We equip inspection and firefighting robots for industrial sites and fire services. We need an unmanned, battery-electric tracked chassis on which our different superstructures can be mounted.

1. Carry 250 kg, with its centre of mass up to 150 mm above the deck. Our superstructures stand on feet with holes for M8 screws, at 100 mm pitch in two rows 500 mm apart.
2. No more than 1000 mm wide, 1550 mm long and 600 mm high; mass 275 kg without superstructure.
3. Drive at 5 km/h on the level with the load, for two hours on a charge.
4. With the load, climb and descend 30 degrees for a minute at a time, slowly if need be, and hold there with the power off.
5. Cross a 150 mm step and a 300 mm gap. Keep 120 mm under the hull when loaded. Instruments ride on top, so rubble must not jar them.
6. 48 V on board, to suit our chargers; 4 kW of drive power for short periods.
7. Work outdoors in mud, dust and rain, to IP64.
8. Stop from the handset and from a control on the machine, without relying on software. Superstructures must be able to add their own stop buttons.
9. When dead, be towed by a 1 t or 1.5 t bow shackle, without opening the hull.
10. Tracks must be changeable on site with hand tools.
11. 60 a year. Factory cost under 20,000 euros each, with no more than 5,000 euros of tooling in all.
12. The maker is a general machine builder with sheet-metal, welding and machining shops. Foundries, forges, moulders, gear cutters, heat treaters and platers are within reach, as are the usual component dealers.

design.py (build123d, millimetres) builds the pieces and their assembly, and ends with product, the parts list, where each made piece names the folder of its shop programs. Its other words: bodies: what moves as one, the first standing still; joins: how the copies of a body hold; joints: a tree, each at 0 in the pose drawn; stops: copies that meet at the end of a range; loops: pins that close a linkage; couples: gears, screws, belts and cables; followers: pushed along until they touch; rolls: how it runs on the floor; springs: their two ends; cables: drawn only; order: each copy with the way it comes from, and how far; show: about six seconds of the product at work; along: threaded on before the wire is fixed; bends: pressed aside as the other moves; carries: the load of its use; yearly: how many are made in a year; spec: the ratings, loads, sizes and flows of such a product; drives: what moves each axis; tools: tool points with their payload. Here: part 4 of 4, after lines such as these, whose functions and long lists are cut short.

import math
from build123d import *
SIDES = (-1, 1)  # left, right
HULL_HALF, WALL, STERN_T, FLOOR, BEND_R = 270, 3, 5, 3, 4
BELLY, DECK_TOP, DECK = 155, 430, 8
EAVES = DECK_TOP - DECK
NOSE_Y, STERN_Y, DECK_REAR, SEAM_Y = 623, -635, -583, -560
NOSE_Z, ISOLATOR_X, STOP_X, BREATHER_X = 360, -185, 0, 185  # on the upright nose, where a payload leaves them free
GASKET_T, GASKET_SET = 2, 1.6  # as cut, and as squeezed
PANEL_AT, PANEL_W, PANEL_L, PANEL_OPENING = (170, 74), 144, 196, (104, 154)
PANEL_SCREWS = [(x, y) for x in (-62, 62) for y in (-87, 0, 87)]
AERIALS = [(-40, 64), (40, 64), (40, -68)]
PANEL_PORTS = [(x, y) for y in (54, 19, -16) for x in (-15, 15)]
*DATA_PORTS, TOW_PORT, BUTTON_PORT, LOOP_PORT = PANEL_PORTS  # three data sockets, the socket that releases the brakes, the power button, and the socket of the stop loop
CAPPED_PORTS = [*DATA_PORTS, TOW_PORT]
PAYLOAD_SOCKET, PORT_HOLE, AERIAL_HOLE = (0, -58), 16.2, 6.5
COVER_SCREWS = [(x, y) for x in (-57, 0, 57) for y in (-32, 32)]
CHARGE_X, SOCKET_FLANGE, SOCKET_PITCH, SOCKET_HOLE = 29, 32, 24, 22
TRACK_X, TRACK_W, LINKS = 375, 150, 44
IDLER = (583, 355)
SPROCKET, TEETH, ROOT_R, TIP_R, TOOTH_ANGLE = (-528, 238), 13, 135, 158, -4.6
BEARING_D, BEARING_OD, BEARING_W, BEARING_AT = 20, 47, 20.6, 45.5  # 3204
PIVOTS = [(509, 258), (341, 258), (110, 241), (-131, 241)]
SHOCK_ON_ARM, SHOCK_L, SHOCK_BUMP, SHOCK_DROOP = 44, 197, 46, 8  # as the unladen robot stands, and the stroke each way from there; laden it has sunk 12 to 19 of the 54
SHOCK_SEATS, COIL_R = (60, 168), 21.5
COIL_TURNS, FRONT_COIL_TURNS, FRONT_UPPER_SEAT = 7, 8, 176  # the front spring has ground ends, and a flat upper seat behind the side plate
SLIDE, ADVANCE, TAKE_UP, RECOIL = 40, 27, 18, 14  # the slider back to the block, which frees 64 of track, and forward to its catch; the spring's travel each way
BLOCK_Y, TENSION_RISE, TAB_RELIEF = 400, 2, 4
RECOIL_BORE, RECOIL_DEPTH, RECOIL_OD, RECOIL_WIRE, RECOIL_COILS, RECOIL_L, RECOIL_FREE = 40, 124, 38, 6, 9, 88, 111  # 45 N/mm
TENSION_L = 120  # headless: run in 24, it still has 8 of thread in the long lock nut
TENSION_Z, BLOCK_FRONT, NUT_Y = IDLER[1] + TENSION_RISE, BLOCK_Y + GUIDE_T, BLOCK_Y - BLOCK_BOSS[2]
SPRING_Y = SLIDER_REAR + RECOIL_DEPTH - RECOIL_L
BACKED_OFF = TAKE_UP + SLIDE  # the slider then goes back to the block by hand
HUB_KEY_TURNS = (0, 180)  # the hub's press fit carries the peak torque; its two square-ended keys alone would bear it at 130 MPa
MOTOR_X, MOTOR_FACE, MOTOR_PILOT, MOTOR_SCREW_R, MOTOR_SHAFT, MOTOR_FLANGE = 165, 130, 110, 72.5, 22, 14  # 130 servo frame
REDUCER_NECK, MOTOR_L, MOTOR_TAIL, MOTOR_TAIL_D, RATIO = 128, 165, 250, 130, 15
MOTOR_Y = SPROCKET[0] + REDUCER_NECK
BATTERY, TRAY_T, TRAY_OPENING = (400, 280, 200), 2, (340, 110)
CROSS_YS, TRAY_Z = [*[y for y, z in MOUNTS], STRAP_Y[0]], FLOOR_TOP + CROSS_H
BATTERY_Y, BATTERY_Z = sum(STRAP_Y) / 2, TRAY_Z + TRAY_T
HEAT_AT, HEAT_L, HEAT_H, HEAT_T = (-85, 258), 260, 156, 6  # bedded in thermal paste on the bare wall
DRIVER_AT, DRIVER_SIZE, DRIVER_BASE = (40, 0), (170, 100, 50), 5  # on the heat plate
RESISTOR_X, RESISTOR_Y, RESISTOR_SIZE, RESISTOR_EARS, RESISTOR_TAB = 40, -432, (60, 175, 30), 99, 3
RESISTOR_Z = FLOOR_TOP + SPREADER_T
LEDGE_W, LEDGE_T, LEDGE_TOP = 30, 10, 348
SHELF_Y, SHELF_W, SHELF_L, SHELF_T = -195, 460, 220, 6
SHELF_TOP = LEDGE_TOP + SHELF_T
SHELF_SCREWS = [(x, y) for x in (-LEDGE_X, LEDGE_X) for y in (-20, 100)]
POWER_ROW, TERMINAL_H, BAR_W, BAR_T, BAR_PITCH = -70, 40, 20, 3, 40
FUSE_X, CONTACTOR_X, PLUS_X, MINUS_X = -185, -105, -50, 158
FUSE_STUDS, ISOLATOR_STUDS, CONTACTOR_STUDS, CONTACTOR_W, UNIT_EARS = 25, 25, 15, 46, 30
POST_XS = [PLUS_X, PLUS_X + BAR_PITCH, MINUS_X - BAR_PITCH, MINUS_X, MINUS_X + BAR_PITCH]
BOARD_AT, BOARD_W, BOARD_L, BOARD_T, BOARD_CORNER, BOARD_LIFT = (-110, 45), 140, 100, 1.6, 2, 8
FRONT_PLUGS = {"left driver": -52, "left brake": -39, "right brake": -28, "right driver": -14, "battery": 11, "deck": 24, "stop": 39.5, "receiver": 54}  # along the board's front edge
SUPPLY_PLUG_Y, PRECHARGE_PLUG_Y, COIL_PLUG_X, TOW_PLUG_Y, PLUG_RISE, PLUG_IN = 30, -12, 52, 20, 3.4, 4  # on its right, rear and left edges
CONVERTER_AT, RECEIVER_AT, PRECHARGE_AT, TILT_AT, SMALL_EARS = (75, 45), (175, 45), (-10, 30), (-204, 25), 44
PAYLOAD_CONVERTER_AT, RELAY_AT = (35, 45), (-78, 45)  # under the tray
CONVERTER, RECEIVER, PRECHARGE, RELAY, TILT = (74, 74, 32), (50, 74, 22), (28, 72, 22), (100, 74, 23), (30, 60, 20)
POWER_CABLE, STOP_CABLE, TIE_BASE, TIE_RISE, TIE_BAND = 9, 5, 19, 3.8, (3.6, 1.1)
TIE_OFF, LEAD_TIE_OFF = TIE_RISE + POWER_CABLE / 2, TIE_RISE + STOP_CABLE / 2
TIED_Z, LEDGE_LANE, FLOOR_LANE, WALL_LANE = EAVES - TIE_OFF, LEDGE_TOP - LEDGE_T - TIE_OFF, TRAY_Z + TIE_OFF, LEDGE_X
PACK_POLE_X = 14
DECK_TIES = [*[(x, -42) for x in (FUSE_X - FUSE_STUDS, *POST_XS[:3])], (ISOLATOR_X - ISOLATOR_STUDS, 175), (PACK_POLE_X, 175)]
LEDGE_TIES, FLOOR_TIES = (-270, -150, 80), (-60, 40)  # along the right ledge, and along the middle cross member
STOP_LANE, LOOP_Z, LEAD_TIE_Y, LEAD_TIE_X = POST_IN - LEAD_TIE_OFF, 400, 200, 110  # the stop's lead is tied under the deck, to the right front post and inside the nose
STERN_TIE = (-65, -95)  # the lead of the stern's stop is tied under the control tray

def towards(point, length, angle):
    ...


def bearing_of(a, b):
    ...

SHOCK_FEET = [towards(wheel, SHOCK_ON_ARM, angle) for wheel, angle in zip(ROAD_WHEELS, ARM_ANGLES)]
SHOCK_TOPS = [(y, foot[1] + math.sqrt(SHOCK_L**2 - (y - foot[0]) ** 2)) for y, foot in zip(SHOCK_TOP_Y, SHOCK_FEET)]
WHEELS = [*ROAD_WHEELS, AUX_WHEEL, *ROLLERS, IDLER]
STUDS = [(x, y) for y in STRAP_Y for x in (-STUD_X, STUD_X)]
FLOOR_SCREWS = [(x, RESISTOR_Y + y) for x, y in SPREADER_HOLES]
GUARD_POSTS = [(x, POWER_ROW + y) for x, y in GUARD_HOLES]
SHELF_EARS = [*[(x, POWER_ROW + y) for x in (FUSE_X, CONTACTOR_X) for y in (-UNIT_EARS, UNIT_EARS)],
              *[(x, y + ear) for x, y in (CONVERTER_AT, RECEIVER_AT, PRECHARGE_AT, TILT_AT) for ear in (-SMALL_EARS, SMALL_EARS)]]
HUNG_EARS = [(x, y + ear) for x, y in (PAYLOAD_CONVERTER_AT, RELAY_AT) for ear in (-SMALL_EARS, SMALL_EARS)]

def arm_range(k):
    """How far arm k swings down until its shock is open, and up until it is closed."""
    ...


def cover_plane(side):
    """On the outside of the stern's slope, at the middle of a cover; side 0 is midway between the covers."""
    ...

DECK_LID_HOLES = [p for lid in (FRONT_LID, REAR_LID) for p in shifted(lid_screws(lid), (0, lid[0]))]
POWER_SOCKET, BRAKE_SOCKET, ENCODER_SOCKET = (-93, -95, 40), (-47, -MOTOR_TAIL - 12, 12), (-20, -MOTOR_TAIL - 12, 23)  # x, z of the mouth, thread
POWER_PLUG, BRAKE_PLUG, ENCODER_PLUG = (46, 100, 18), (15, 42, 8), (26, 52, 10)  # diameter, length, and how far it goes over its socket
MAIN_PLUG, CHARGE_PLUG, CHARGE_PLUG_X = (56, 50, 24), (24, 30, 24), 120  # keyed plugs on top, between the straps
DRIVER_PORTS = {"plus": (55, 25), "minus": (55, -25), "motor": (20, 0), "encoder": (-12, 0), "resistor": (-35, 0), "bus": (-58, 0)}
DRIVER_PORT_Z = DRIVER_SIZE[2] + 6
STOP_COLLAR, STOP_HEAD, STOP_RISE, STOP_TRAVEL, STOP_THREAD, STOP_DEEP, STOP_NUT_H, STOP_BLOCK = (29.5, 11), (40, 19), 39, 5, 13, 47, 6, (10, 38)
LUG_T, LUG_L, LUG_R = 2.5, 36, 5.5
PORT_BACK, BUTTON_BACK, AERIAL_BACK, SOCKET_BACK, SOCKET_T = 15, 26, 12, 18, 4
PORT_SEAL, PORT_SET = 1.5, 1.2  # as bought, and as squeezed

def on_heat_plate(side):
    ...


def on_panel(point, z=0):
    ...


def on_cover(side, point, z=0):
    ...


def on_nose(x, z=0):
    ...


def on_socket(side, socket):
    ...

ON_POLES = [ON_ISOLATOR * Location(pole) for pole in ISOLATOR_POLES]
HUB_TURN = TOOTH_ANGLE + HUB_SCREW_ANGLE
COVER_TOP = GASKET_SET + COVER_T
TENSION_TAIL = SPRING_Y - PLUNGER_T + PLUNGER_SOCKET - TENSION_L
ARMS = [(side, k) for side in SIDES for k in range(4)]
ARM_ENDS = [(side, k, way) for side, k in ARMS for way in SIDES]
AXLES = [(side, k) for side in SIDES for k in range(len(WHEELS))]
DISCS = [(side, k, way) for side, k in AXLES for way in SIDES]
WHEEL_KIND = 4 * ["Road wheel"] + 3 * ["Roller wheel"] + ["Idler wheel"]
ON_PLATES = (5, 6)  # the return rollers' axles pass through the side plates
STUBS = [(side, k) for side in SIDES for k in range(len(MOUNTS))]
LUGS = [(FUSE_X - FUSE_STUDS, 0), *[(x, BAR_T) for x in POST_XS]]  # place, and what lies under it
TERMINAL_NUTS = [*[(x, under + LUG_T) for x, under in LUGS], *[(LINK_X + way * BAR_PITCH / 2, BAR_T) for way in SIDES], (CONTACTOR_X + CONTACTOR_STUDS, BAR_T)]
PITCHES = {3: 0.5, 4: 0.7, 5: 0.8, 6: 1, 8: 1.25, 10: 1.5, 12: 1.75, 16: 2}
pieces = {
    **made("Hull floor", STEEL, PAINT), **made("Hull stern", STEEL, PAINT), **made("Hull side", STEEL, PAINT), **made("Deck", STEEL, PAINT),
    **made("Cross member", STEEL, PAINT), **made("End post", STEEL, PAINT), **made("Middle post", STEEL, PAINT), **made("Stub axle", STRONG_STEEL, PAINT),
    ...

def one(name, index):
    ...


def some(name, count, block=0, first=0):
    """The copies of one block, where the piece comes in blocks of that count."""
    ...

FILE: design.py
def seals(name, *block, **first):
    return some(f"{name} ring", *block, **first) + some(f"{name} lip", *block, **first)


def put(copies, way=None, travel=60, **more):
    return {"put": [copies] if isinstance(copies, str) else copies, **({"from": list(way), "travel": travel} if way else {}), **more}


def group(name, *steps):
    return {"group": name, "steps": list(steps)}


def disc_name(place):
    kind = WHEEL_KIND[place[1]]
    return one(kind, [p for p in DISCS if WHEEL_KIND[p[1]] == kind].index(place))


def axle_part(part, side, k):
    """The axle or the spacer of wheel k."""
    on_plates = k in ON_PLATES
    return one(f"{'Roller' if on_plates else 'Wheel'} {part}", [p for p in AXLES if (p[1] in ON_PLATES) == on_plates].index((side, k)))


def post_name(side, k):
    return one("Middle post", SIDES.index(side)) if k == 1 else one("End post", [p for p in STUBS if p[1] != 1].index((side, k)))


ABOVE, BELOW, AHEAD, BEHIND, RIGHT = (0, 0, 1), (0, 0, -1), (0, 1, 0), (0, -1, 0), (1, 0, 0)
ROLLING = [-1, 0, 0]  # a positive turn drives forward, or lifts a wheel
HANDS = ["left", "right"]
WHEEL_NAMES = [*[f"road wheel {k + 1}" for k in range(4)], "auxiliary wheel", "front roller", "rear roller", "idler"]
bodies, joints, joins, stops, loops, couples, followers, springs, bends, drives = {"hull": ["Hull floor-1"]}, [], [], [], [], [], [], [], [], []
hull_steps = [put("Hull floor-1"), put("Hull stern-1", BEHIND), put(some("Cross member", len(CROSS_YS)), ABOVE), put(some("Weld stud", len(STUDS)), ABOVE)]
driver_steps, gearmotor_steps, plug_steps, output_steps, frame_steps = [], [], [], [], []
joins += [["Hull floor-1", "Hull stern-1", "weld"], ["Tow eye-1", "Hull stern-1", "weld"], ["Deck-1", "Hull floor-1", "weld"], ["Deck-1", "Hull stern-1", "weld"]]  # MIG, sealing seams
joins += [[name, "Hull floor-1", "weld"] for name in some("Cross member", len(CROSS_YS)) + some("Nose guard", 2)]
joins += [[one("Weld stud", n), one("Cross member", CROSS_YS.index(y)), "weld"] for n, (x, y) in enumerate(STUDS)]
joins += [[one("Strap pad", k), one("Battery strap", k), "glue"] for k in range(2)]
TIES = [*[("Deck-1", [[0, 0, -10], [0, math.copysign(70, y), 0], [0, 0, 80]]) for x, y in DECK_TIES],  # what each is stuck to, and its way out through a lid's opening
        *[("Ledge-2", [[0, 0, -5], [-60, 0, 0], [0, -190, 0], [0, 0, 160]]) for y in LEDGE_TIES], *[("Cross member-2", [[0, 0, 20], [0, 200, 0], [0, 0, 300]]) for x in FLOOR_TIES]]
LEAD_TIES = [("Deck-1", [[0, 0, -10], [-20, 70, 0], [0, 0, 80]]), (post_name(1, 0), [[-10, 0, 0], [0, 0, 80]]), ("Hull floor-1", [[0, -60, 0], [0, 0, 80]]),
             ("Control tray-1", [[0, 0, -10], [0, -45, 0], [0, 0, 150]])]
joins += [[one(name, k), seat, "glue"] for name, ties in (("Cable tie", TIES), ("Lead tie", LEAD_TIES)) for k, (seat, path) in enumerate(ties)]

for i, (side, hand) in enumerate(zip(SIDES, HANDS)):
    x, out, inward = side * TRACK_X, (side, 0, 0), (-side, 0, 0)
    wall, plates = one("Hull side", i), some("Side plate", 2, i)
    inner_plate = plates[SIDES.index(-side)]

    # Hull
    posts, stubs = [post_name(side, k) for k in range(3)], some("Stub axle", 3, i)
    hull_steps += [put(wall, out), put(posts, ABOVE, 300), put(stubs, out), put(one("Drive seat", i), out), put(one("Ledge", i), inward)]
    joins += [[wall, other, "weld"] for other in ("Hull floor-1", "Hull stern-1", "Deck-1", one("Drive seat", i), *posts, *stubs)]
    joins += [[post_, other, "weld"] for k, post_ in enumerate(posts) for other in (stubs[k], one("Cross member", k))]
    joins += [[one("Ledge", i), post_, "weld"] for post_ in posts[1:]]

    # Drive: motor, reducer, shaft, keyed hub, sprocket
    motor = [one(f"Motor {part}", i) for part in ("case", "stator", "rotor", "brake", "encoder")]
    reducer = [one(f"Reducer {part}", i) for part in ("case", "output", "input")]
    inner, outer = some("Output bearing inner", 2, i), some("Output bearing outer", 2, i)
    bodies[f"{hand} sprocket"] = [*[one(name, i) for name in ("Sprocket", "Sprocket hub", "Hub cap", "End washer", "End screw", "Output shaft", "Reducer key",
                                                              "Bearing spacer", "Shaft circlip", "Reducer output")], *inner, *some("Hub key", 2, i), *some("Hub screw", 8, i)]
    bodies[f"{hand} rotor"] = [one(name, i) for name in ("Motor rotor", "Motor key", "Reducer input")]
    joints += [{"name": f"{hand} track", "type": "hinge", "on": "hull", "moves": f"{hand} sprocket", "at": [x, *SPROCKET], "axis": ROLLING},
               {"name": f"{hand} motor", "type": "hinge", "on": "hull", "moves": f"{hand} rotor", "at": [side * MOTOR_X, MOTOR_Y, SPROCKET[1]], "axis": [0, side, 0]}]
    couples.append({"follows": f"{hand} motor", "drive": f"{hand} track", "ratio": RATIO, "between": [reducer[2], reducer[1]], "unit": True})
    # 12.7 N m x 15 x 0.9; 2.5 times that for 3 s; 1500 rpm / 15 x 13 teeth x 72 = 5.6 km/h
    # A slope of 32 deg asks 135 N m empty; laden it asks 247, which motor and driver give for a minute before their thermistors cut them back
    # The brake gives 24 x 15 = 360 N m, 1.7 times the 213 of a laden stop there. It only holds: the drivers stop the robot at 0.25 g before it closes
    drives.append({"joint": f"{hand} track", "by": [motor[1], motor[2]], "rated": 170, "peak": 425, "speed": 600, "brake": True})
    joins += [[name, one("Output shaft", i), "press"] for name in (*inner, one("Sprocket hub", i))] + [[one("Shaft seal", i), one("Output housing", i), "press"]]
    joins += [[one("Bore circlip", i), one("Output housing", i), "snap"], [one("Shaft circlip", i), one("Output shaft", i), "snap"]]
    driver_steps += [
        group(f"{hand} driver", put(one("Heat plate", i)), put(one("Motor driver", i), inward), put(some("Driver screw", 4, i), inward)),
        put(f"@{hand} driver", path=[[-side * 130, 0, 0], [0, -160, 0], [0, 0, 300]]),
        put(seals("Cover seal", 4, i, len(PANEL_SCREWS) + 2 * len(COVER_SCREWS)), out), put(some("Cover screw", 4, i, 2 * len(COVER_SCREWS)), out)]
    gearmotor_steps += [
        group(f"{hand} motor", put(motor), put(one("Motor key", i), out)),
        group(f"{hand} gearmotor", put(reducer), put(f"@{hand} motor", AHEAD), put(some("Motor screw", 4, i), AHEAD, 260)),
        put(f"@{hand} gearmotor", path=[[0, 0, 24], [-side * 36, 0, 0], [0, 57, 0], [0, 0, 300]]), put(some("Seat screw", 2, i), out)]
    plug_steps += [put(one(f"{name} plug", i), path=[[0, size[2] + 2, 0], [0, 0, 260]]) for name, size in (("Power", POWER_PLUG), ("Brake", BRAKE_PLUG), ("Encoder", ENCODER_PLUG))]
    output_steps += [
        group(f"{hand} output", put(one("Output housing", i)), put([inner[0], outer[0]], inward, 90), put([one("Bearing spacer", i), one("Housing spacer", i)], inward, 90), put([inner[1], outer[1]], inward),
              put(one("Bore circlip", i), inward), put(one("Shaft seal", i), out), put(one("Output shaft", i), out, 220), put(one("Shaft circlip", i), inward, 130),
              put(one("Housing O-ring", i), inward, 170), put(one("Reducer key", i), (0, *towards((0, 0), 1, HUB_TURN))),
              *[put(key, (0, *towards((0, 0), 1, HUB_TURN + turn))) for key, turn in zip(some("Hub key", 2, i), HUB_KEY_TURNS)], put(one("Sprocket hub", i), out)),
        put(f"@{hand} output", out, 170), put(seals("Housing seal", 6, i), out, 120), put(some("Housing screw", 6, i), out, 120)]

    # Side frame and tensioner
    ribs = [*some("Frame tube", 3, i), *some("Slider guide", 2, i), one("Tension block", i)]
    joins += [[rib, plate, "weld"] for rib in ribs for plate in plates]  # fillets round the tubes, plug welds in the tab slots, stitches along the guides' outer faces; 309L wire on the guides
    slider, plunger, buffer, catch, adjuster, lock_nut, block = [one(name, i) for name in ("Idler slider", "Spring plunger", "Recoil buffer", "Slider screw", "Tension screw", "Tension nut", "Tension block")]
    keepers, pads, upper_guide = some("Keeper pin", 2, i), some("Slider pad", 2, i), some("Slider guide", 2, i)[1]
    bodies[f"{hand} slider"], bodies[f"{hand} plunger"] = [slider, *keepers, *pads, catch], [plunger, buffer]
    bodies[f"{hand} tension screw"], bodies[f"{hand} lock nut"] = [adjuster], [lock_nut]
    joins += [*[[keeper, slider, "press"] for keeper in keepers], [buffer, plunger, "press"]]
    bends += [[buffer, slider], [buffer, axle_part("axle", side, 7)]]  # the idler's axle backs the floor of the slider's bore
    unscrewed, backed_off, run_in, nut_off = [mm / PITCHES[16] * 360 for mm in (-TENSION_L, -BACKED_OFF, RECOIL, TENSION_TAIL - NUT_Y)]
    joints += [{"name": f"{hand} tension", "type": "screw", "on": "hull", "moves": f"{hand} tension screw", "at": [x, BLOCK_Y, TENSION_Z], "axis": list(AHEAD), "pitch": PITCHES[16],
                "range": [unscrewed, run_in], "comes_out": True, "after": {f"{hand} lock nut": -run_in}},
               {"name": f"{hand} lock nut", "type": "screw", "on": f"{hand} tension screw", "moves": f"{hand} lock nut", "at": [x, NUT_Y, TENSION_Z], "axis": list(AHEAD), "pitch": PITCHES[16],
                "range": [nut_off, 0], "comes_out": True},
               {"name": f"{hand} idler slide", "type": "slide", "on": "hull", "moves": f"{hand} slider", "at": [x, *IDLER], "axis": list(AHEAD), "range": [-SLIDE, ADVANCE], "after": {f"{hand} tension": backed_off}},
               {"name": f"{hand} recoil", "type": "slide", "on": f"{hand} slider", "moves": f"{hand} plunger", "at": [x, SPRING_Y, TENSION_Z], "axis": list(AHEAD), "range": [-TAKE_UP, RECOIL]}]
    followers.append({"joint": f"{hand} recoil", "between": [plunger, adjuster], "toward": -1})
    stops += [{"joint": f"{hand} recoil", "at": -TAKE_UP, "between": [plunger, keepers[0]]}, {"joint": f"{hand} recoil", "at": RECOIL, "between": [plunger, slider]},
              {"joint": f"{hand} idler slide", "at": -SLIDE, "between": [slider, block]}, {"joint": f"{hand} idler slide", "at": ADVANCE, "between": [catch, upper_guide]}]
    springs.append({"copy": one("Recoil spring", i), "from": [f"{hand} plunger", [x, SPRING_Y, TENSION_Z]], "to": [f"{hand} slider", [x, SPRING_Y + RECOIL_L, TENSION_Z]]})
    steps = []
    for way, plate in zip(SIDES, plates):
        collars, bosses = [[one(name, ARM_ENDS.index((side, k, way))) for k in range(4)] for name in ("Pivot collar", "Shock boss")]
        joins += [[piece, plate, "weld"] for piece in collars + bosses]  # TIG
        steps.append(group(plate, put(plate), put(collars, (way, 0, 0), 20), put(bosses, (-way, 0, 0), 20)))
    steps += [put(f"@{plates[0]}"), put(ribs[:5], RIGHT), put(ribs[5], RIGHT), put(f"@{plates[1]}", RIGHT),
              put(adjuster, AHEAD, 290), put(lock_nut, path=[[0, -40, 0], [0, 0, 150]]),
              group(f"{hand} plunger", put(plunger), put(buffer, AHEAD)),
              group(f"{hand} slider", put(slider), put(one("Recoil spring", i), BEHIND, 130), put(f"@{hand} plunger", BEHIND, 130), put(keepers, out, 70),
                    *[put(pad, (way, 0, 0), 20) for way, pad in zip(SIDES, pads)]),
              put(f"@{hand} slider", AHEAD, 210), put(catch, ABOVE)]

    # Arms and shocks, from the rear one forward
    for k in (3, 2, 1, 0):
        a = ARMS.index((side, k))
        arm, name = one("Swing arm", 3 * i + k - 1) if k else one("Front arm", i), f"{hand} arm {k + 1}"
        bushes, o_rings, thrust_washers = [some(piece, 2, a) for piece in ("Pivot bush", "Pivot O-ring", "Thrust washer")]
        piston, coil = [one(f"Shock {part}", 3 * i + k - 1) if k else one(f"Front {part}", i) for part in ("rod", "spring")]
        upper_seat = SHOCK_SEATS[1] if k else FRONT_UPPER_SEAT
        shock, clips = [one("Shock body", a), piston, coil, one("Shock buffer", a)], [one("Pin clip", a), one("Pin clip", len(ARMS) + a)]
        foot, top, along = SHOCK_FEET[k], SHOCK_TOPS[k], bearing_of(SHOCK_FEET[k], SHOCK_TOPS[k])
        damper, rod = f"{hand} damper {k + 1}", f"{hand} damper rod {k + 1}"
        bodies[name], bodies[damper], bodies[rod] = [arm, *bushes, *o_rings, one("Lower shock pin", a), clips[0]], [shock[0], shock[3]], [shock[1]]
        joints += [{"name": name, "type": "hinge", "on": "hull", "moves": name, "at": [x, *PIVOTS[k]], "axis": ROLLING, "range": arm_range(k), "holds_by": "load"},
                   {"name": f"{hand} shock foot {k + 1}", "type": "hinge", "on": name, "moves": damper, "at": [x, *foot], "axis": ROLLING},
                   {"name": f"{hand} shock {k + 1}", "type": "slide", "on": damper, "moves": rod, "at": [x, *top], "axis": [0, *towards((0, 0), 1, along)], "range": [-SHOCK_BUMP, SHOCK_DROOP]}]
        loops.append({"between": [rod, "hull"], "at": [x, *top], "axis": ROLLING})
        stops += [{"joint": name, "at": end, "between": shock[:2]} for end in arm_range(k)]
        springs.append({"copy": shock[2], "from": [damper, [x, *towards(foot, SHOCK_SEATS[0], along)]], "to": [rod, [x, *towards(foot, upper_seat, along)]]})
        bends.append([shock[3], shock[1]])
        joins += [[bush, arm, "press"] for bush in bushes] + [[one("Pivot pin", a), one("Pivot collar", ARM_ENDS.index((side, k, side))), "press"]]
        joins += [[clips[0], one("Lower shock pin", a), "snap"], [clips[1], one("Upper shock pin", a), "snap"]]
        steps += [group(name, put(arm), *[put(copy, (way, 0, 0), 20) for pair in (bushes, o_rings, thrust_washers) for way, copy in zip(SIDES, pair)],
                        put(shock, (0, *towards((0, 0), 1, along))), put(one("Lower shock pin", a), out, 80), put(clips[0], BELOW, 20)),
                  put(f"@{name}", BELOW, 260), put(one("Pivot pin", a), out, 100), put(one("Upper shock pin", a), out, 100), put(clips[1], BELOW, 20)]
        for way, washer, screw_ in zip(SIDES, some("Pivot washer", 2, a), some("Pivot screw", 2, a)):
            steps += [put(washer, (way, 0, 0), 20), put(screw_, (way, 0, 0), 30)]

    # Wheels: two discs on each fixed axle
    carriers = [*[f"{hand} arm {k + 1}" for k in (0, 1, 2, 3, 0)], "hull", "hull", f"{hand} slider"]
    axles, spacers = [[axle_part(part, side, k) for k in range(len(WHEELS))] for part in ("axle", "spacer")]
    for k, carrier in enumerate(carriers):
        joins.append([axles[k], inner_plate if k in ON_PLATES else bodies[carrier][0], "press"])
        bodies[carrier] += [axles[k], spacers[k]]
    disc_steps = {way: [] for way in SIDES}
    for way in SIDES:
        places, face = [(side, k, way) for k in range(len(WHEELS))], (way, 0, 0)
        numbers = [DISCS.index(place) for place in places]
        for k, (place, n) in enumerate(zip(places, numbers)):
            name, rings = f"{hand} {'outer' if way == side else 'inner'} {WHEEL_NAMES[k]}", [one("Wheel bearing inner", n), one("Wheel bearing outer", n)]
            bodies[name] = [disc_name(place), rings[1], one("Wheel cap", n), *some("Cap screw", 3, n)]
            bodies[carriers[k]] += [rings[0], one("Axle washer", n), one("Axle screw", n)]
            joints.append({"name": name, "type": "hinge", "on": carriers[k], "moves": name, "at": [x + way * (BEARING_AT + BEARING_W / 2), *WHEELS[k]], "axis": ROLLING})
            couples.append({"follows": name, "drive": f"{hand} track", "between": [disc_name(place), one("Sprocket", i)], "belt": one("Track", i)})
            joins.append([rings[1], disc_name(place), "press"])
            disc_steps[way] += [group(name, put(disc_name(place)), put(rings, face, 40)), put(f"@{name}", face, 50)]
        disc_steps[way] += [*[put([one(piece, n) for n in numbers], face, 30) for piece in ("Axle washer", "Axle screw", "Wheel cap")],
                            put([name for n in numbers for name in some("Cap screw", 3, n)], face, 30)]
    steps += [put(some("Roller tube", 2, i), ABOVE), put(axles, inward, 160), *disc_steps[-side]]

    # The track is laid round the loose sprocket, and both slide on from the side before the outer discs. In the field it is levered off and on over the idler, drawn right back
    frame_steps += [group(f"{hand} frame", *steps), put(f"@{hand} frame", out, 200), put(some("Frame washer", 3, i), out), put(some("Frame screw", 3, i), out),
                    group(f"{hand} track", put(one("Sprocket", i)), put(one("Track", i), in_place="wound")), put(f"@{hand} track", out, 170),
                    put(one("Hub cap", i), out), put(some("Hub screw", 8, i), out), put(one("End washer", i), out), put(one("End screw", i), out),
                    put(spacers, out), *disc_steps[side]]

# Hand controls
bodies["isolator knob"] = ["Isolator knob-1"]
joints.append({"name": "isolator", "type": "hinge", "on": "hull", "moves": "isolator knob", "at": [ISOLATOR_X, NOSE_Y, NOSE_Z], "axis": list(AHEAD), "holds_by": ["Isolator-1", "Isolator knob-1"]})
for name, pair, place, way, travel in (("power button", ["Button body-1", "Button plunger-1"], on_panel(BUTTON_PORT), BELOW, 2.5),
                                       ("emergency stop", ["Stop body-1", "Stop head-1"], on_nose(STOP_X), BEHIND, STOP_TRAVEL),
                                       ("stern emergency stop", ["Stop body-2", "Stop head-2"], on_cover(0, (0, 0)), tuple(cover_plane(0).z_dir * -1), STOP_TRAVEL)):
    bodies[name] = pair[1:]
    joints.append({"name": name, "type": "slide", "on": "hull", "moves": name, "at": list(place.position), "axis": list(way), "range": [0, travel], "holds_by": pair})
    stops += [{"joint": name, "at": end, "between": pair} for end in (0, travel)]

OFF_STERN = tuple(cover_plane(1).z_dir)
FROM_STERN = [[-40 * v for v in OFF_STERN], [0, 60, 0], [0, 0, 150]]  # the way out through the rear lid's opening
FROM_NOSE, TRAY_NUTS = [[0, -72, 0], [0, 0, 150]], len(STUDS + FLOOR_SCREWS)  # the way out through the front lid's opening; the flange nuts before those on the tray
order = [
    *hull_steps, put("Tow eye-1", BEHIND), put(some("Nose guard", 2), AHEAD), put("Deck-1", ABOVE),
    put("Heat spreader-1", ABOVE, 300), put(seals("Lid seal", len(FLOOR_SCREWS), first=len(DECK_LID_HOLES)), BELOW), put(some("Floor screw", len(FLOOR_SCREWS)), BELOW),
    put(some("Brake resistor", 2), ABOVE, 300), put(some("Flange nut", len(FLOOR_SCREWS), first=len(STUDS)), ABOVE, 300),
    *driver_steps, *gearmotor_steps, *plug_steps, *output_steps, *frame_steps,
    *[put(one("Cable tie", k), path=path) for k, (seat, path) in enumerate(TIES)],
    group("isolator", put(["Isolator-1", "Isolator knob-1"]), put("Isolator seal-1", AHEAD)), put("@isolator", path=FROM_NOSE), put("Isolator nut-1", AHEAD),
    put(some("Cable lug", 2, first=len(LUGS)), ABOVE), put(some("Flange nut", 2, first=TRAY_NUTS + len(TERMINAL_NUTS)), ABOVE), put("Isolator hood-1", ABOVE),
    put(["Stop seal-1", "Port seal-7"], AHEAD), put(["Stop body-1", "Stop head-1"], AHEAD), put("Breather-1", AHEAD),
    put(["Stop nut-1", "Socket nut-6"], path=FROM_NOSE), put("Stop contacts-1", path=FROM_NOSE),
    put("Stop seal-2", OFF_STERN), put(["Stop body-2", "Stop head-2"], OFF_STERN), put("Stop nut-2", path=FROM_STERN), put("Stop contacts-2", path=FROM_STERN),
    group("controls", put("Control tray-1"), put(some("Terminal post", 5), ABOVE), put(some("Tray screw", 5, first=len(SHELF_SCREWS)), BELOW),
          put(["Converter-2", "Safety relay-1"], BELOW), put(some("Unit screw", len(HUNG_EARS), first=len(SHELF_EARS + GUARD_POSTS)), BELOW),
          put(["Fuse holder-1", "Contactor-1", "Converter-1", "Receiver-1", "Precharge unit-1", "Tilt sensor-1"], ABOVE),
          put(some("Unit screw", len(SHELF_EARS)), ABOVE), put(some("Board standoff", 6), ABOVE), put("Control board-1", ABOVE), put(some("Board screw", 6), ABOVE),
          put(["Copper link-1", *some("Busbar", 2)], ABOVE), put(some("Cable lug", len(LUGS)), ABOVE), put(some("Flange nut", len(TERMINAL_NUTS), first=TRAY_NUTS), ABOVE),
          put(some("Guard pillar", len(GUARD_POSTS)), ABOVE), put("Terminal guard-1", ABOVE), put(some("Unit screw", len(GUARD_POSTS), first=len(SHELF_EARS)), ABOVE)),
    put("@controls", ABOVE, 120), put(some("Tray screw", len(SHELF_SCREWS)), ABOVE, 120),
    put("Battery tray-1", ABOVE, 300), put("Battery-1", ABOVE, 300),
    *[step for k in range(2) for step in (group(f"strap {k + 1}", put(one("Battery strap", k)), put(one("Strap pad", k), BELOW, 220)), put(f"@strap {k + 1}", ABOVE, 300))],
    put(some("Flange nut", len(STUDS)), ABOVE, 300), *[put(one("Lead tie", k), path=path) for k, (seat, path) in enumerate(LEAD_TIES)],
    group("connector plate", put("Connector plate-1"), put(some("Port seal", len(PANEL_PORTS)), ABOVE), put([*some("Deck socket", len(DATA_PORTS)), "Tow socket-1", "Loop socket-1"], ABOVE),
          put(some("Socket nut", 5), BELOW), put([*some("Socket cap", len(CAPPED_PORTS)), "Loop plug-1"], ABOVE), put(["Button body-1", "Button plunger-1"], ABOVE), put("Button nut-1", BELOW),
          put(some("Aerial seal", 3), BELOW), put(some("Aerial socket", 3), BELOW), put(some("Aerial nut", 3), ABOVE),
          put("Socket gasket-1", ABOVE), put("Payload socket-1", ABOVE), put(some("Socket washer", 4), ABOVE), put(some("Socket screw", 4), ABOVE)),
    put(["Connector gasket-1", "Front gasket-1", "Rear gasket-1"], ABOVE), put(some("Cover stop", len(PANEL_SCREWS)) + some("Lid stop", len(DECK_LID_HOLES)), ABOVE),
    put("@connector plate", ABOVE), put(seals("Cover seal", len(PANEL_SCREWS)), ABOVE), put(some("Panel screw", len(PANEL_SCREWS)), ABOVE),
    group("charging cover", put("Socket cover-1"), put("Socket gasket-2", OFF_STERN), put("Charging socket-1", OFF_STERN),
          put(some("Socket washer", 4, 1), OFF_STERN), put(some("Socket screw", 4, 1), OFF_STERN)),
    put(some("Cover gasket", 2), OFF_STERN), put(some("Cover stop", 2 * len(COVER_SCREWS), first=len(PANEL_SCREWS)), OFF_STERN), put("Blank cover-1", OFF_STERN), put("@charging cover", OFF_STERN),
    put(seals("Cover seal", 2 * len(COVER_SCREWS), first=len(PANEL_SCREWS)), OFF_STERN), put(some("Cover screw", 2 * len(COVER_SCREWS)), OFF_STERN),
    put(["Front lid-1", "Rear lid-1"], ABOVE), put(seals("Lid seal", len(DECK_LID_HOLES)), ABOVE), put(some("Lid screw", len(DECK_LID_HOLES)), ABOVE),
]


def cable(d, colour, *corners):
    """Straight runs between those corners, each rounded to 3.4 diameters."""
    corners = [Vector(p) for p in corners]
    ways = [(b - a).normalized() for a, b in zip(corners, corners[1:])]
    stations = [(corners[0], ways[0])]
    for corner, before, after in zip(corners[1:], ways, ways[1:]):
        setback = 3.4 * d * math.tan(math.radians(before.get_angle(after)) / 2)
        stations += [(corner - before * setback, before), (corner + after * setback, after)]
    stations.append((corners[-1], ways[-1]))
    return {"d": d, "finish": f"{colour} rubber", "through": [["hull", [round(v, 2) for v in at], [round(v, 4) for v in way]] for at, way in stations]}


def from_lug(x, to_y):
    """The first run of a power cable, forward out of its lug."""
    z = SHELF_TOP + TERMINAL_H + dict(LUGS)[x] + LUG_R
    return (x, ROW_Y + LUG_L, z), (x, to_y, z)


def tied_from_lug(x, to_y):
    """The same, rising to the ties under the deck."""
    return *from_lug(x, -160), (x, -100, TIED_Z), (x, to_y, TIED_Z)


def from_stud(x, to_y):
    """The first run of a thin lead, from its ring under a terminal nut."""
    return (x, ROW_Y + 9, STUD_LEAD_Z), (x, to_y, STUD_LEAD_Z)


def beside_stud(x, to_y):
    """The same where a power lug lies ahead: out to the left, and forward between the studs."""
    lane = x - BAR_PITCH / 2
    return (x - 9, ROW_Y, STUD_LEAD_Z), (lane, ROW_Y, STUD_LEAD_Z), (lane, to_y, STUD_LEAD_Z)


def round_tray(x, from_y, from_z, z):
    """The first runs of a thin lead: rearward, and down behind the tray to that height."""
    return (x, from_y, from_z), (x, BEHIND_TRAY, from_z), (x, BEHIND_TRAY, z)

def from_board(plug, to_y):
    x = BOARD_AT[0] + FRONT_PLUGS[plug]
    return (x, SHELF_Y + BOARD_AT[1] + BOARD_L / 2 - PLUG_IN, PLUG_Z), (x, to_y, PLUG_Z)


def dropped(run, z):
    """That run, and on straight down to that height."""
    return (*run, (*run[-1][:2], z))


def port_y(port):
    return HEAT_AT[0] + DRIVER_AT[0] + DRIVER_PORTS[port][0]


def into_driver(side, port, from_x):
    end = (on_heat_plate(side) * Pos(*DRIVER_AT, HEAT_T) * Pos(*DRIVER_PORTS[port], DRIVER_PORT_Z)).position
    return (from_x, end.Y, end.Z), end


def from_motor(side, socket, size, to_y):
    """The first run of a motor's cable, forward out of its plug."""
    end = (on_socket(side, socket) * Pos(0, 0, size[2] - size[1])).position
    return end, (end.X, to_y, end.Z)


def from_pole(k, to_y):
    """The first run of a power cable, rearward out of its lug on the isolator."""
    end = (ON_POLES[k] * Pos(0, LUG_L, LUG_R)).position
    return end, (end.X, to_y, end.Z)


def into_panel(point, back, from_z, aside=0):
    end = on_panel((point[0], point[1] + aside), -back).position
    return (end.X, end.Y, from_z), end


def on_unit(at, size, across_, along, z):
    """A point of a unit on the control tray; across_ and along run from -1 to 1."""
    return at[0] + across_ * size[0] / 2, SHELF_Y + at[1] + along * size[1] / 2, z


ROW_Y, STUD_LEAD_Z, PLUG_Z = SHELF_Y + POWER_ROW, SHELF_TOP + TERMINAL_H + BAR_T + 2, SHELF_TOP + BOARD_LIFT + BOARD_T + PLUG_RISE
LOW_LANE, HUNG_LANE, EDGE_LANE, HIGH_LANE, BEHIND_TRAY = 322, 331, 340, 378, SHELF_Y - SHELF_L / 2 - 15  # heights under the tray and over its small units
PACK_Z = BATTERY_Z + BATTERY[2] + MAIN_PLUG[2] / 2
PACK_REAR, PACK_FRONT = [BATTERY_Y + way * MAIN_PLUG[1] / 2 for way in SIDES]
COIL_X, BOARD_REAR, SUPPLY_Y = BOARD_AT[0] + COIL_PLUG_X, SHELF_Y + BOARD_AT[1] - BOARD_L / 2, SHELF_Y + BOARD_AT[1] + SUPPLY_PLUG_Y
CONVERTER_IN = [on_unit(CONVERTER_AT, CONVERTER, way, -0.7, PLUG_Z) for way in SIDES]
PRECHARGE_ENDS = [on_unit(PRECHARGE_AT, PRECHARGE, across_, -1, PLUG_Z + 3) for across_ in (0.5, -0.5)]
BOARD_RIGHT, PRECHARGE_Y = BOARD_AT[0] + BOARD_W / 2 - PLUG_IN, SHELF_Y + BOARD_AT[1] + PRECHARGE_PLUG_Y
SWITCH_LEAD, PAYLOAD_LEAD = on_unit(CONVERTER_AT, CONVERTER, 0.45, 1, HIGH_LANE), on_unit(PAYLOAD_CONVERTER_AT, CONVERTER, 0.5, 1, HUNG_LANE)
PAYLOAD_ENABLE, *PAYLOAD_IN = [on_unit(PAYLOAD_CONVERTER_AT, CONVERTER, across_, -1, z) for across_, z in ((-0.8, LOW_LANE), (-0.4, HUNG_LANE), (0.5, HUNG_LANE))]
RELAY_LOOP, RELAY_HEAT, RELAY_FEEDBACK = on_unit(RELAY_AT, RELAY, 0.7, 1, EDGE_LANE), *[on_unit(RELAY_AT, RELAY, across_, -1, HUNG_LANE) for across_ in (0.9, -0.85)]
RADIO_STOP = [on_unit(RECEIVER_AT, RECEIVER, across_, 1, PLUG_Z) for across_ in (-0.1, 0.4)]
CONTACTOR_REAR, TOW_Y, NOSE_LANE = ROW_Y - CONTACTOR_W / 2, SHELF_Y + BOARD_AT[1] + TOW_PLUG_Y, NOSE_Y - FLOOR - LEAD_TIE_OFF
RADIO_LEAD, AERIAL_LEADS = on_unit(RECEIVER_AT, RECEIVER, -0.6, 1, PLUG_Z), [on_unit(RECEIVER_AT, RECEIVER, 1, along, PLUG_Z) for along in (0.4, 0.15, 0.65)]
CHARGE_LEAD = [on_cover(1, (CHARGE_X, 0), COVER_TOP + GASKET_SET - back).position for back in (SOCKET_BACK, 100)]
PORT_END, BUTTON_END = PORT_BACK - PORT_SET, BUTTON_BACK - PORT_SET
STOP_LEAD = (on_nose(STOP_X, PORT_SET) * Pos(-STOP_BLOCK[0] / 2, STOP_BLOCK[1] / 2, 8 - STOP_DEEP)).position
STERN_LEAD = [on_cover(0, (-STOP_BLOCK[0] / 2, STOP_BLOCK[1] / 2 + off), PORT_SET + 8 - STOP_DEEP).position for off in (25, 0)]
RESISTOR_REAR, RESISTOR_FRONT, RESISTOR_LEAD_Z = *[RESISTOR_Y + way * RESISTOR_SIZE[1] / 2 for way in SIDES], RESISTOR_Z + 22
RESISTOR_LEADS = [(side * 15, RESISTOR_FRONT, RESISTOR_LEAD_Z) for side in SIDES]

# Rails
#   48 V, 95 A rated and 250 A for 3 s: battery with its own fuse - isolator - fuse 150 A - contactor (the precharge unit across it) - busbars - two drivers; 25 mm2
#   24 V, 10 A: the converter on the tray, fed from behind isolator and fuse, and switched on by the power button; 3 A for board, safety relay, tilt sensor, brakes, coils and data sockets
#   24 V, 10 A: the converter under the tray, for the payload socket alone; it limits its own current, is fed from the busbars and enabled with the contactor's coil, so a stop ends it; 2 x 1.5 mm2
#   5 V, 0.4 A and 3.3 V, 0.1 A: regulators on the control board; for receiver, gate driver, CAN transceivers and controllers
#   24 V, 2 A, from outside: the tow socket; it pulls in two relays on the board, which take both leads of each brake off the robot's circuit and onto the pendant; 2 x 0.5 mm2
#   58.4 V, 25 A: charging socket to the battery's own charging plug; 4 mm2. Charging ends at 95 %, which leaves room for 90 m of laden descent
# Loads and inputs
#   each motor, 50 A and 125 A peak: its servo driver; three cores of 10 mm2 in a braided screen
#   each encoder, with Hall tracks and winding thermistor: its driver's feedback port; screened, 16 cores
#   each braking resistor, 34 A at 62 V, and its thermistor: its driver's chopper and input; 2 x 4 + 2 x 0.25 mm2. They work only when the pack is full or cold: 3.2 kW for 20 s
#     warms them and the spreader by 16 K; from 70 C the board slows the descent to the 200 W that the floor sheds at 60 K, and at 90 C it stops and waits on the brakes
#   each brake, 24 V 1 A, and the contactor's coil, 0.25 A: a 34 mohm MOSFET on the board, driven at 5 V, with a 24 V suppressor so that they drop out at once; 2 x 0.34 mm2.
#     The board reads each brake's drain, and drops the safety relay if one doesn't follow its gate
#   the precharge relay, 0.02 A: the 24 V behind the safety relay; the board closes the contactor once the drivers report their voltage, and after a stop only on a new command to arm
#   each driver's CAN, quick-stop and torque-off inputs, and the CAN of battery and tilt sensor: the board's drive bus, which stays inside the hull
#   the three data sockets: a second CAN bus with a controller of its own and a transceiver that bears 58 V, behind a suppressor and fuses
#   stop loop, two channels that the safety relay tests against each other, 4 x 0.34 mm2: through the receiver's stop relays, so that the handset stops the robot from any side,
#     the loop socket on the deck, for the payload's own buttons, and the emergency stops on nose and stern; the resistors' thermal switches lie in one channel, for a chopper that sticks on
#   safety relay: its instant contact starts the drivers' quick stop; 0.7 s later one delayed contact takes their torque off, and the other breaks the 24 V of contactor,
#     precharge relay and brakes. It resets only while the contactor's mirror contact shows it open
#   receiver: the board's SBUS input, and three coaxial leads to the aerial sockets
# Heat: the sealed hull sheds the 200 W that are lost in level running at 20 K over the air; 4 kW is a rating for half an hour, and the thermistors of motors and pack cut it back
cables = [
    cable(POWER_CABLE, "red", *from_pole(0, 470), (-PACK_POLE_X, 470, PACK_Z), (-PACK_POLE_X, PACK_FRONT, PACK_Z)),
    cable(POWER_CABLE, "red", *tied_from_lug(LUGS[0][0], 205), *from_pole(1, 260)[::-1]),
    cable(POWER_CABLE, "black", *tied_from_lug(POST_XS[2], -15), *[(PACK_POLE_X, y, z) for y, z in ((140, TIED_Z), (205, TIED_Z), (260, PACK_Z), (PACK_REAR, PACK_Z))]),
    *[cable(POWER_CABLE, "red", *tied_from_lug(x, port_y("plus")), *into_driver(side, "plus", x)) for side, x in zip(SIDES, POST_XS)],
    cable(POWER_CABLE, "black", *from_lug(POST_XS[3], -45), (120, 40, 325), (100, CROSS_YS[1], FLOOR_LANE), (-100, CROSS_YS[1], FLOOR_LANE), *into_driver(-1, "minus", -160)),
    cable(POWER_CABLE, "black", *from_lug(POST_XS[4], -60), *into_driver(1, "minus", 150)),
    *[cable(14, "orange", *from_motor(side, POWER_SOCKET, POWER_PLUG, port_y("motor")), *into_driver(side, "motor", side * 170)) for side in SIDES],
    *[cable(7, "green", *from_motor(side, ENCODER_SOCKET, ENCODER_PLUG, port_y("encoder")), *into_driver(side, "encoder", side * 190)) for side in SIDES],
    *[cable(5, "grey", *dropped(from_board(f"{hand} brake", -72), high), (side * (MOTOR_X + BRAKE_SOCKET[0]), -72, low), *from_motor(side, BRAKE_SOCKET, BRAKE_PLUG, -72)[::-1])
      for side, hand, (high, low) in zip(SIDES, HANDS, ((300, 270), (LOW_LANE, LOW_LANE)))],
    *[cable(7, "white", lead, (lead[0], port_y("resistor"), lead[2]), (side * 178, port_y("resistor"), lead[2]), *into_driver(side, "resistor", side * 178)) for side, lead in zip(SIDES, RESISTOR_LEADS)],
    cable(5, "purple", *from_board("left driver", -60), *into_driver(-1, "bus", BOARD_AT[0] + FRONT_PLUGS["left driver"])),
    cable(5, "purple", *dropped(from_board("right driver", -42), LOW_LANE), (165, -60, LOW_LANE), *into_driver(1, "bus", 165)),
    cable(4, "purple", *from_board("battery", 60), (-70, 200, PACK_Z), (-70, BATTERY_Y, PACK_Z), (-MAIN_PLUG[0] / 2, BATTERY_Y, PACK_Z)),
    cable(4, "purple", *from_board("deck", -50), (-70, -15, PLUG_Z), (-70, 90, 345), *into_panel(DATA_PORTS[2], PORT_END, 345, -3)),
    *[cable(4, "purple", *into_panel(DATA_PORTS[a], PORT_END, LOOP_Z, da)[::-1], *into_panel(DATA_PORTS[b], PORT_END, LOOP_Z, db)) for a, da, b, db in ((2, 3, 0, -3), (0, 3, 1, 0))],
    cable(5, "grey", (BOARD_AT[0] - BOARD_W / 2 + PLUG_IN, TOW_Y, PLUG_Z), (-198, TOW_Y, PLUG_Z), (-198, 40, PLUG_Z), (-150, 110, HUNG_LANE), (140, 110, HUNG_LANE), *into_panel(TOW_PORT, PORT_END, HUNG_LANE)),
    cable(STOP_CABLE, "yellow", *dropped(from_board("stop", -58), HUNG_LANE), (BOARD_AT[0] + FRONT_PLUGS["stop"], RELAY_LOOP[1], HUNG_LANE)),
    cable(STOP_CABLE, "yellow", RELAY_LOOP, (RELAY_LOOP[0], -78, EDGE_LANE), (140, -78, EDGE_LANE), (RADIO_STOP[0][0], -78, PLUG_Z), RADIO_STOP[0]),
    cable(STOP_CABLE, "yellow", RADIO_STOP[1], *[(x, y, PLUG_Z) for x, y in ((RADIO_STOP[1][0], -95), (202, -65), (202, -20), (RADIO_STOP[1][0], 10))], *into_panel(LOOP_PORT, PORT_END, PLUG_Z, -3)),
    cable(STOP_CABLE, "yellow", *into_panel(LOOP_PORT, PORT_END, LOOP_Z, 3)[::-1], (198, 82, LOOP_Z), (198, 148, LOOP_Z), *[(STOP_LANE, LEAD_TIE_Y + y, EAVES - LEAD_TIE_OFF) for y in (-20, 25)],
          (STOP_LANE, 290, LOOP_Z), (STOP_LANE, NOSE_LANE, LOOP_Z), (70, NOSE_LANE, LOOP_Z), (35, STOP_LEAD.Y, LOOP_Z), (STOP_LEAD.X, STOP_LEAD.Y, LOOP_Z), STOP_LEAD),
    cable(STOP_CABLE, "yellow", *[(STERN_TIE[0], y, LEDGE_TOP - LEAD_TIE_OFF) for y in (RELAY_HEAT[1], BEHIND_TRAY - 10)], *STERN_LEAD),
    cable(4, "purple", *[(x, SHELF_Y + TILT_AT[1], PLUG_Z) for x in (TILT_AT[0] + TILT[0] / 2, BOARD_AT[0] - BOARD_W / 2 + PLUG_IN)]),
    cable(3, "yellow", *round_tray(*RELAY_HEAT, RESISTOR_LEAD_Z), (RELAY_HEAT[0], RESISTOR_FRONT, RESISTOR_LEAD_Z)),
    cable(3, "yellow", *[(side * 25, RESISTOR_REAR - y, RESISTOR_LEAD_Z) for side, y in ((-1, 0), (-1, 18), (1, 18), (1, 0))]),
    cable(3, "yellow", *round_tray(RELAY_FEEDBACK[0], CONTACTOR_REAR, PLUG_Z, HUNG_LANE), RELAY_FEEDBACK),
    cable(3, "grey", *round_tray(CONTACTOR_X + CONTACTOR_STUDS, CONTACTOR_REAR, PLUG_Z, LOW_LANE), (PAYLOAD_ENABLE[0], -220, LOW_LANE), PAYLOAD_ENABLE),
    *[cable(3, colour, *round_tray(x, ROW_Y - 9, STUD_LEAD_Z, HUNG_LANE), (end[0], -230, HUNG_LANE), end) for colour, x, end in zip(("red", "black"), POST_XS[1:3], PAYLOAD_IN)],
    cable(4, "grey", *from_board("receiver", -70), (RADIO_LEAD[0], -70, PLUG_Z), RADIO_LEAD),
    cable(3, "grey", (COIL_X, BOARD_REAR + PLUG_IN, PLUG_Z), (COIL_X, BOARD_REAR - 3, PLUG_Z), (COIL_X, BOARD_REAR - 13, 382), (COIL_X, ROW_Y + 17, 382), (CONTACTOR_X + CONTACTOR_STUDS + 12, ROW_Y + 17, 382)),
    cable(5, "grey", (CONVERTER_IN[0][0], SUPPLY_Y, PLUG_Z), (BOARD_RIGHT, SUPPLY_Y, PLUG_Z)),
    cable(3, "grey", (BOARD_RIGHT, PRECHARGE_Y, PLUG_Z), (PRECHARGE_AT[0] - PRECHARGE[0] / 2, PRECHARGE_Y, PLUG_Z)),
    cable(3, "red", *dropped(from_stud(FUSE_X + FUSE_STUDS, -226), PLUG_Z), (18, -226, PLUG_Z), (18, *CONVERTER_IN[0][1:]), CONVERTER_IN[0]),
    cable(3, "black", *dropped(beside_stud(MINUS_X, -226), PLUG_Z), (MINUS_X - BAR_PITCH / 2, *CONVERTER_IN[1][1:]), CONVERTER_IN[1]),
    *[cable(3, "red", *dropped(from_stud(CONTACTOR_X + way * CONTACTOR_STUDS, y), end[2]), (end[0], y, end[2]), end) for way, y, end in zip(SIDES, (-220, -214), PRECHARGE_ENDS)],
    cable(4, "grey", SWITCH_LEAD, (SWITCH_LEAD[0], 40, HIGH_LANE), *into_panel(BUTTON_PORT, BUTTON_END, HIGH_LANE)),
    cable(6, "black", PAYLOAD_LEAD, (PAYLOAD_LEAD[0], -45, HUNG_LANE), (110, -10, HIGH_LANE), *into_panel(PAYLOAD_SOCKET, SOCKET_BACK - GASKET_SET, HIGH_LANE)),
    *[cable(3, "brown", lead, (x, *lead[1:]), (x, PANEL_AT[1] + aerial[1] - 28, PLUG_Z), *into_panel(aerial, AERIAL_BACK, PLUG_Z)) for lead, x, aerial in zip(AERIAL_LEADS, (219, 226, 212), AERIALS)],
    cable(POWER_CABLE, "black", *CHARGE_LEAD, (WALL_LANE, -400, LEDGE_LANE), (WALL_LANE, 125, LEDGE_LANE), (WALL_LANE, 200, PACK_Z), (WALL_LANE, BATTERY_Y, PACK_Z), (CHARGE_PLUG_X + CHARGE_PLUG[0] / 2, BATTERY_Y, PACK_Z)),
]

product = {
    "name": "Medium tracked robot chassis",
    "yearly": 60,
    "pieces": pieces, "bodies": bodies, "joins": joins, "joints": joints, "stops": stops, "loops": loops, "couples": couples, "followers": followers, "springs": springs, "bends": bends, "drives": drives,
    "cables": cables,
    "order": order,
    "rolls": {"along": list(AHEAD), "wheels": [[f"{hand} track", one("Sprocket", i)] for i, hand in enumerate(HANDS)]},
    # The payload's centre lies over the tool point, 150 up at most for slopes of 32 deg and 300 for 26; over 20 deg, or if the tilt sensor is silent, the board lets the robot only creep, and not turn
    "tools": [{"on": "Deck-1", "at": [0, 35, DECK_TOP], "payload_kg": 250}],  # the payload is bolted on at the lid screws, longer by its feet, over the stops in the gaskets
    "carries": [{"on": ["Deck-1"], "newtons": 2450}],
    "show": [{"move": {"roll": 1400}, "seconds": 2.5},
             *[{"move": {"roll": roll, "left arm 1": lift}, "seconds": 0.6} for roll, lift in ((1520, 15), (1400, 0))],
             {"move": {"roll": 0}, "seconds": 2.5}],
    "spec": {"size": [900, 1400, 520], "grams": 275000, "volts": 48, "watts": 4000, "ip": 64},
}
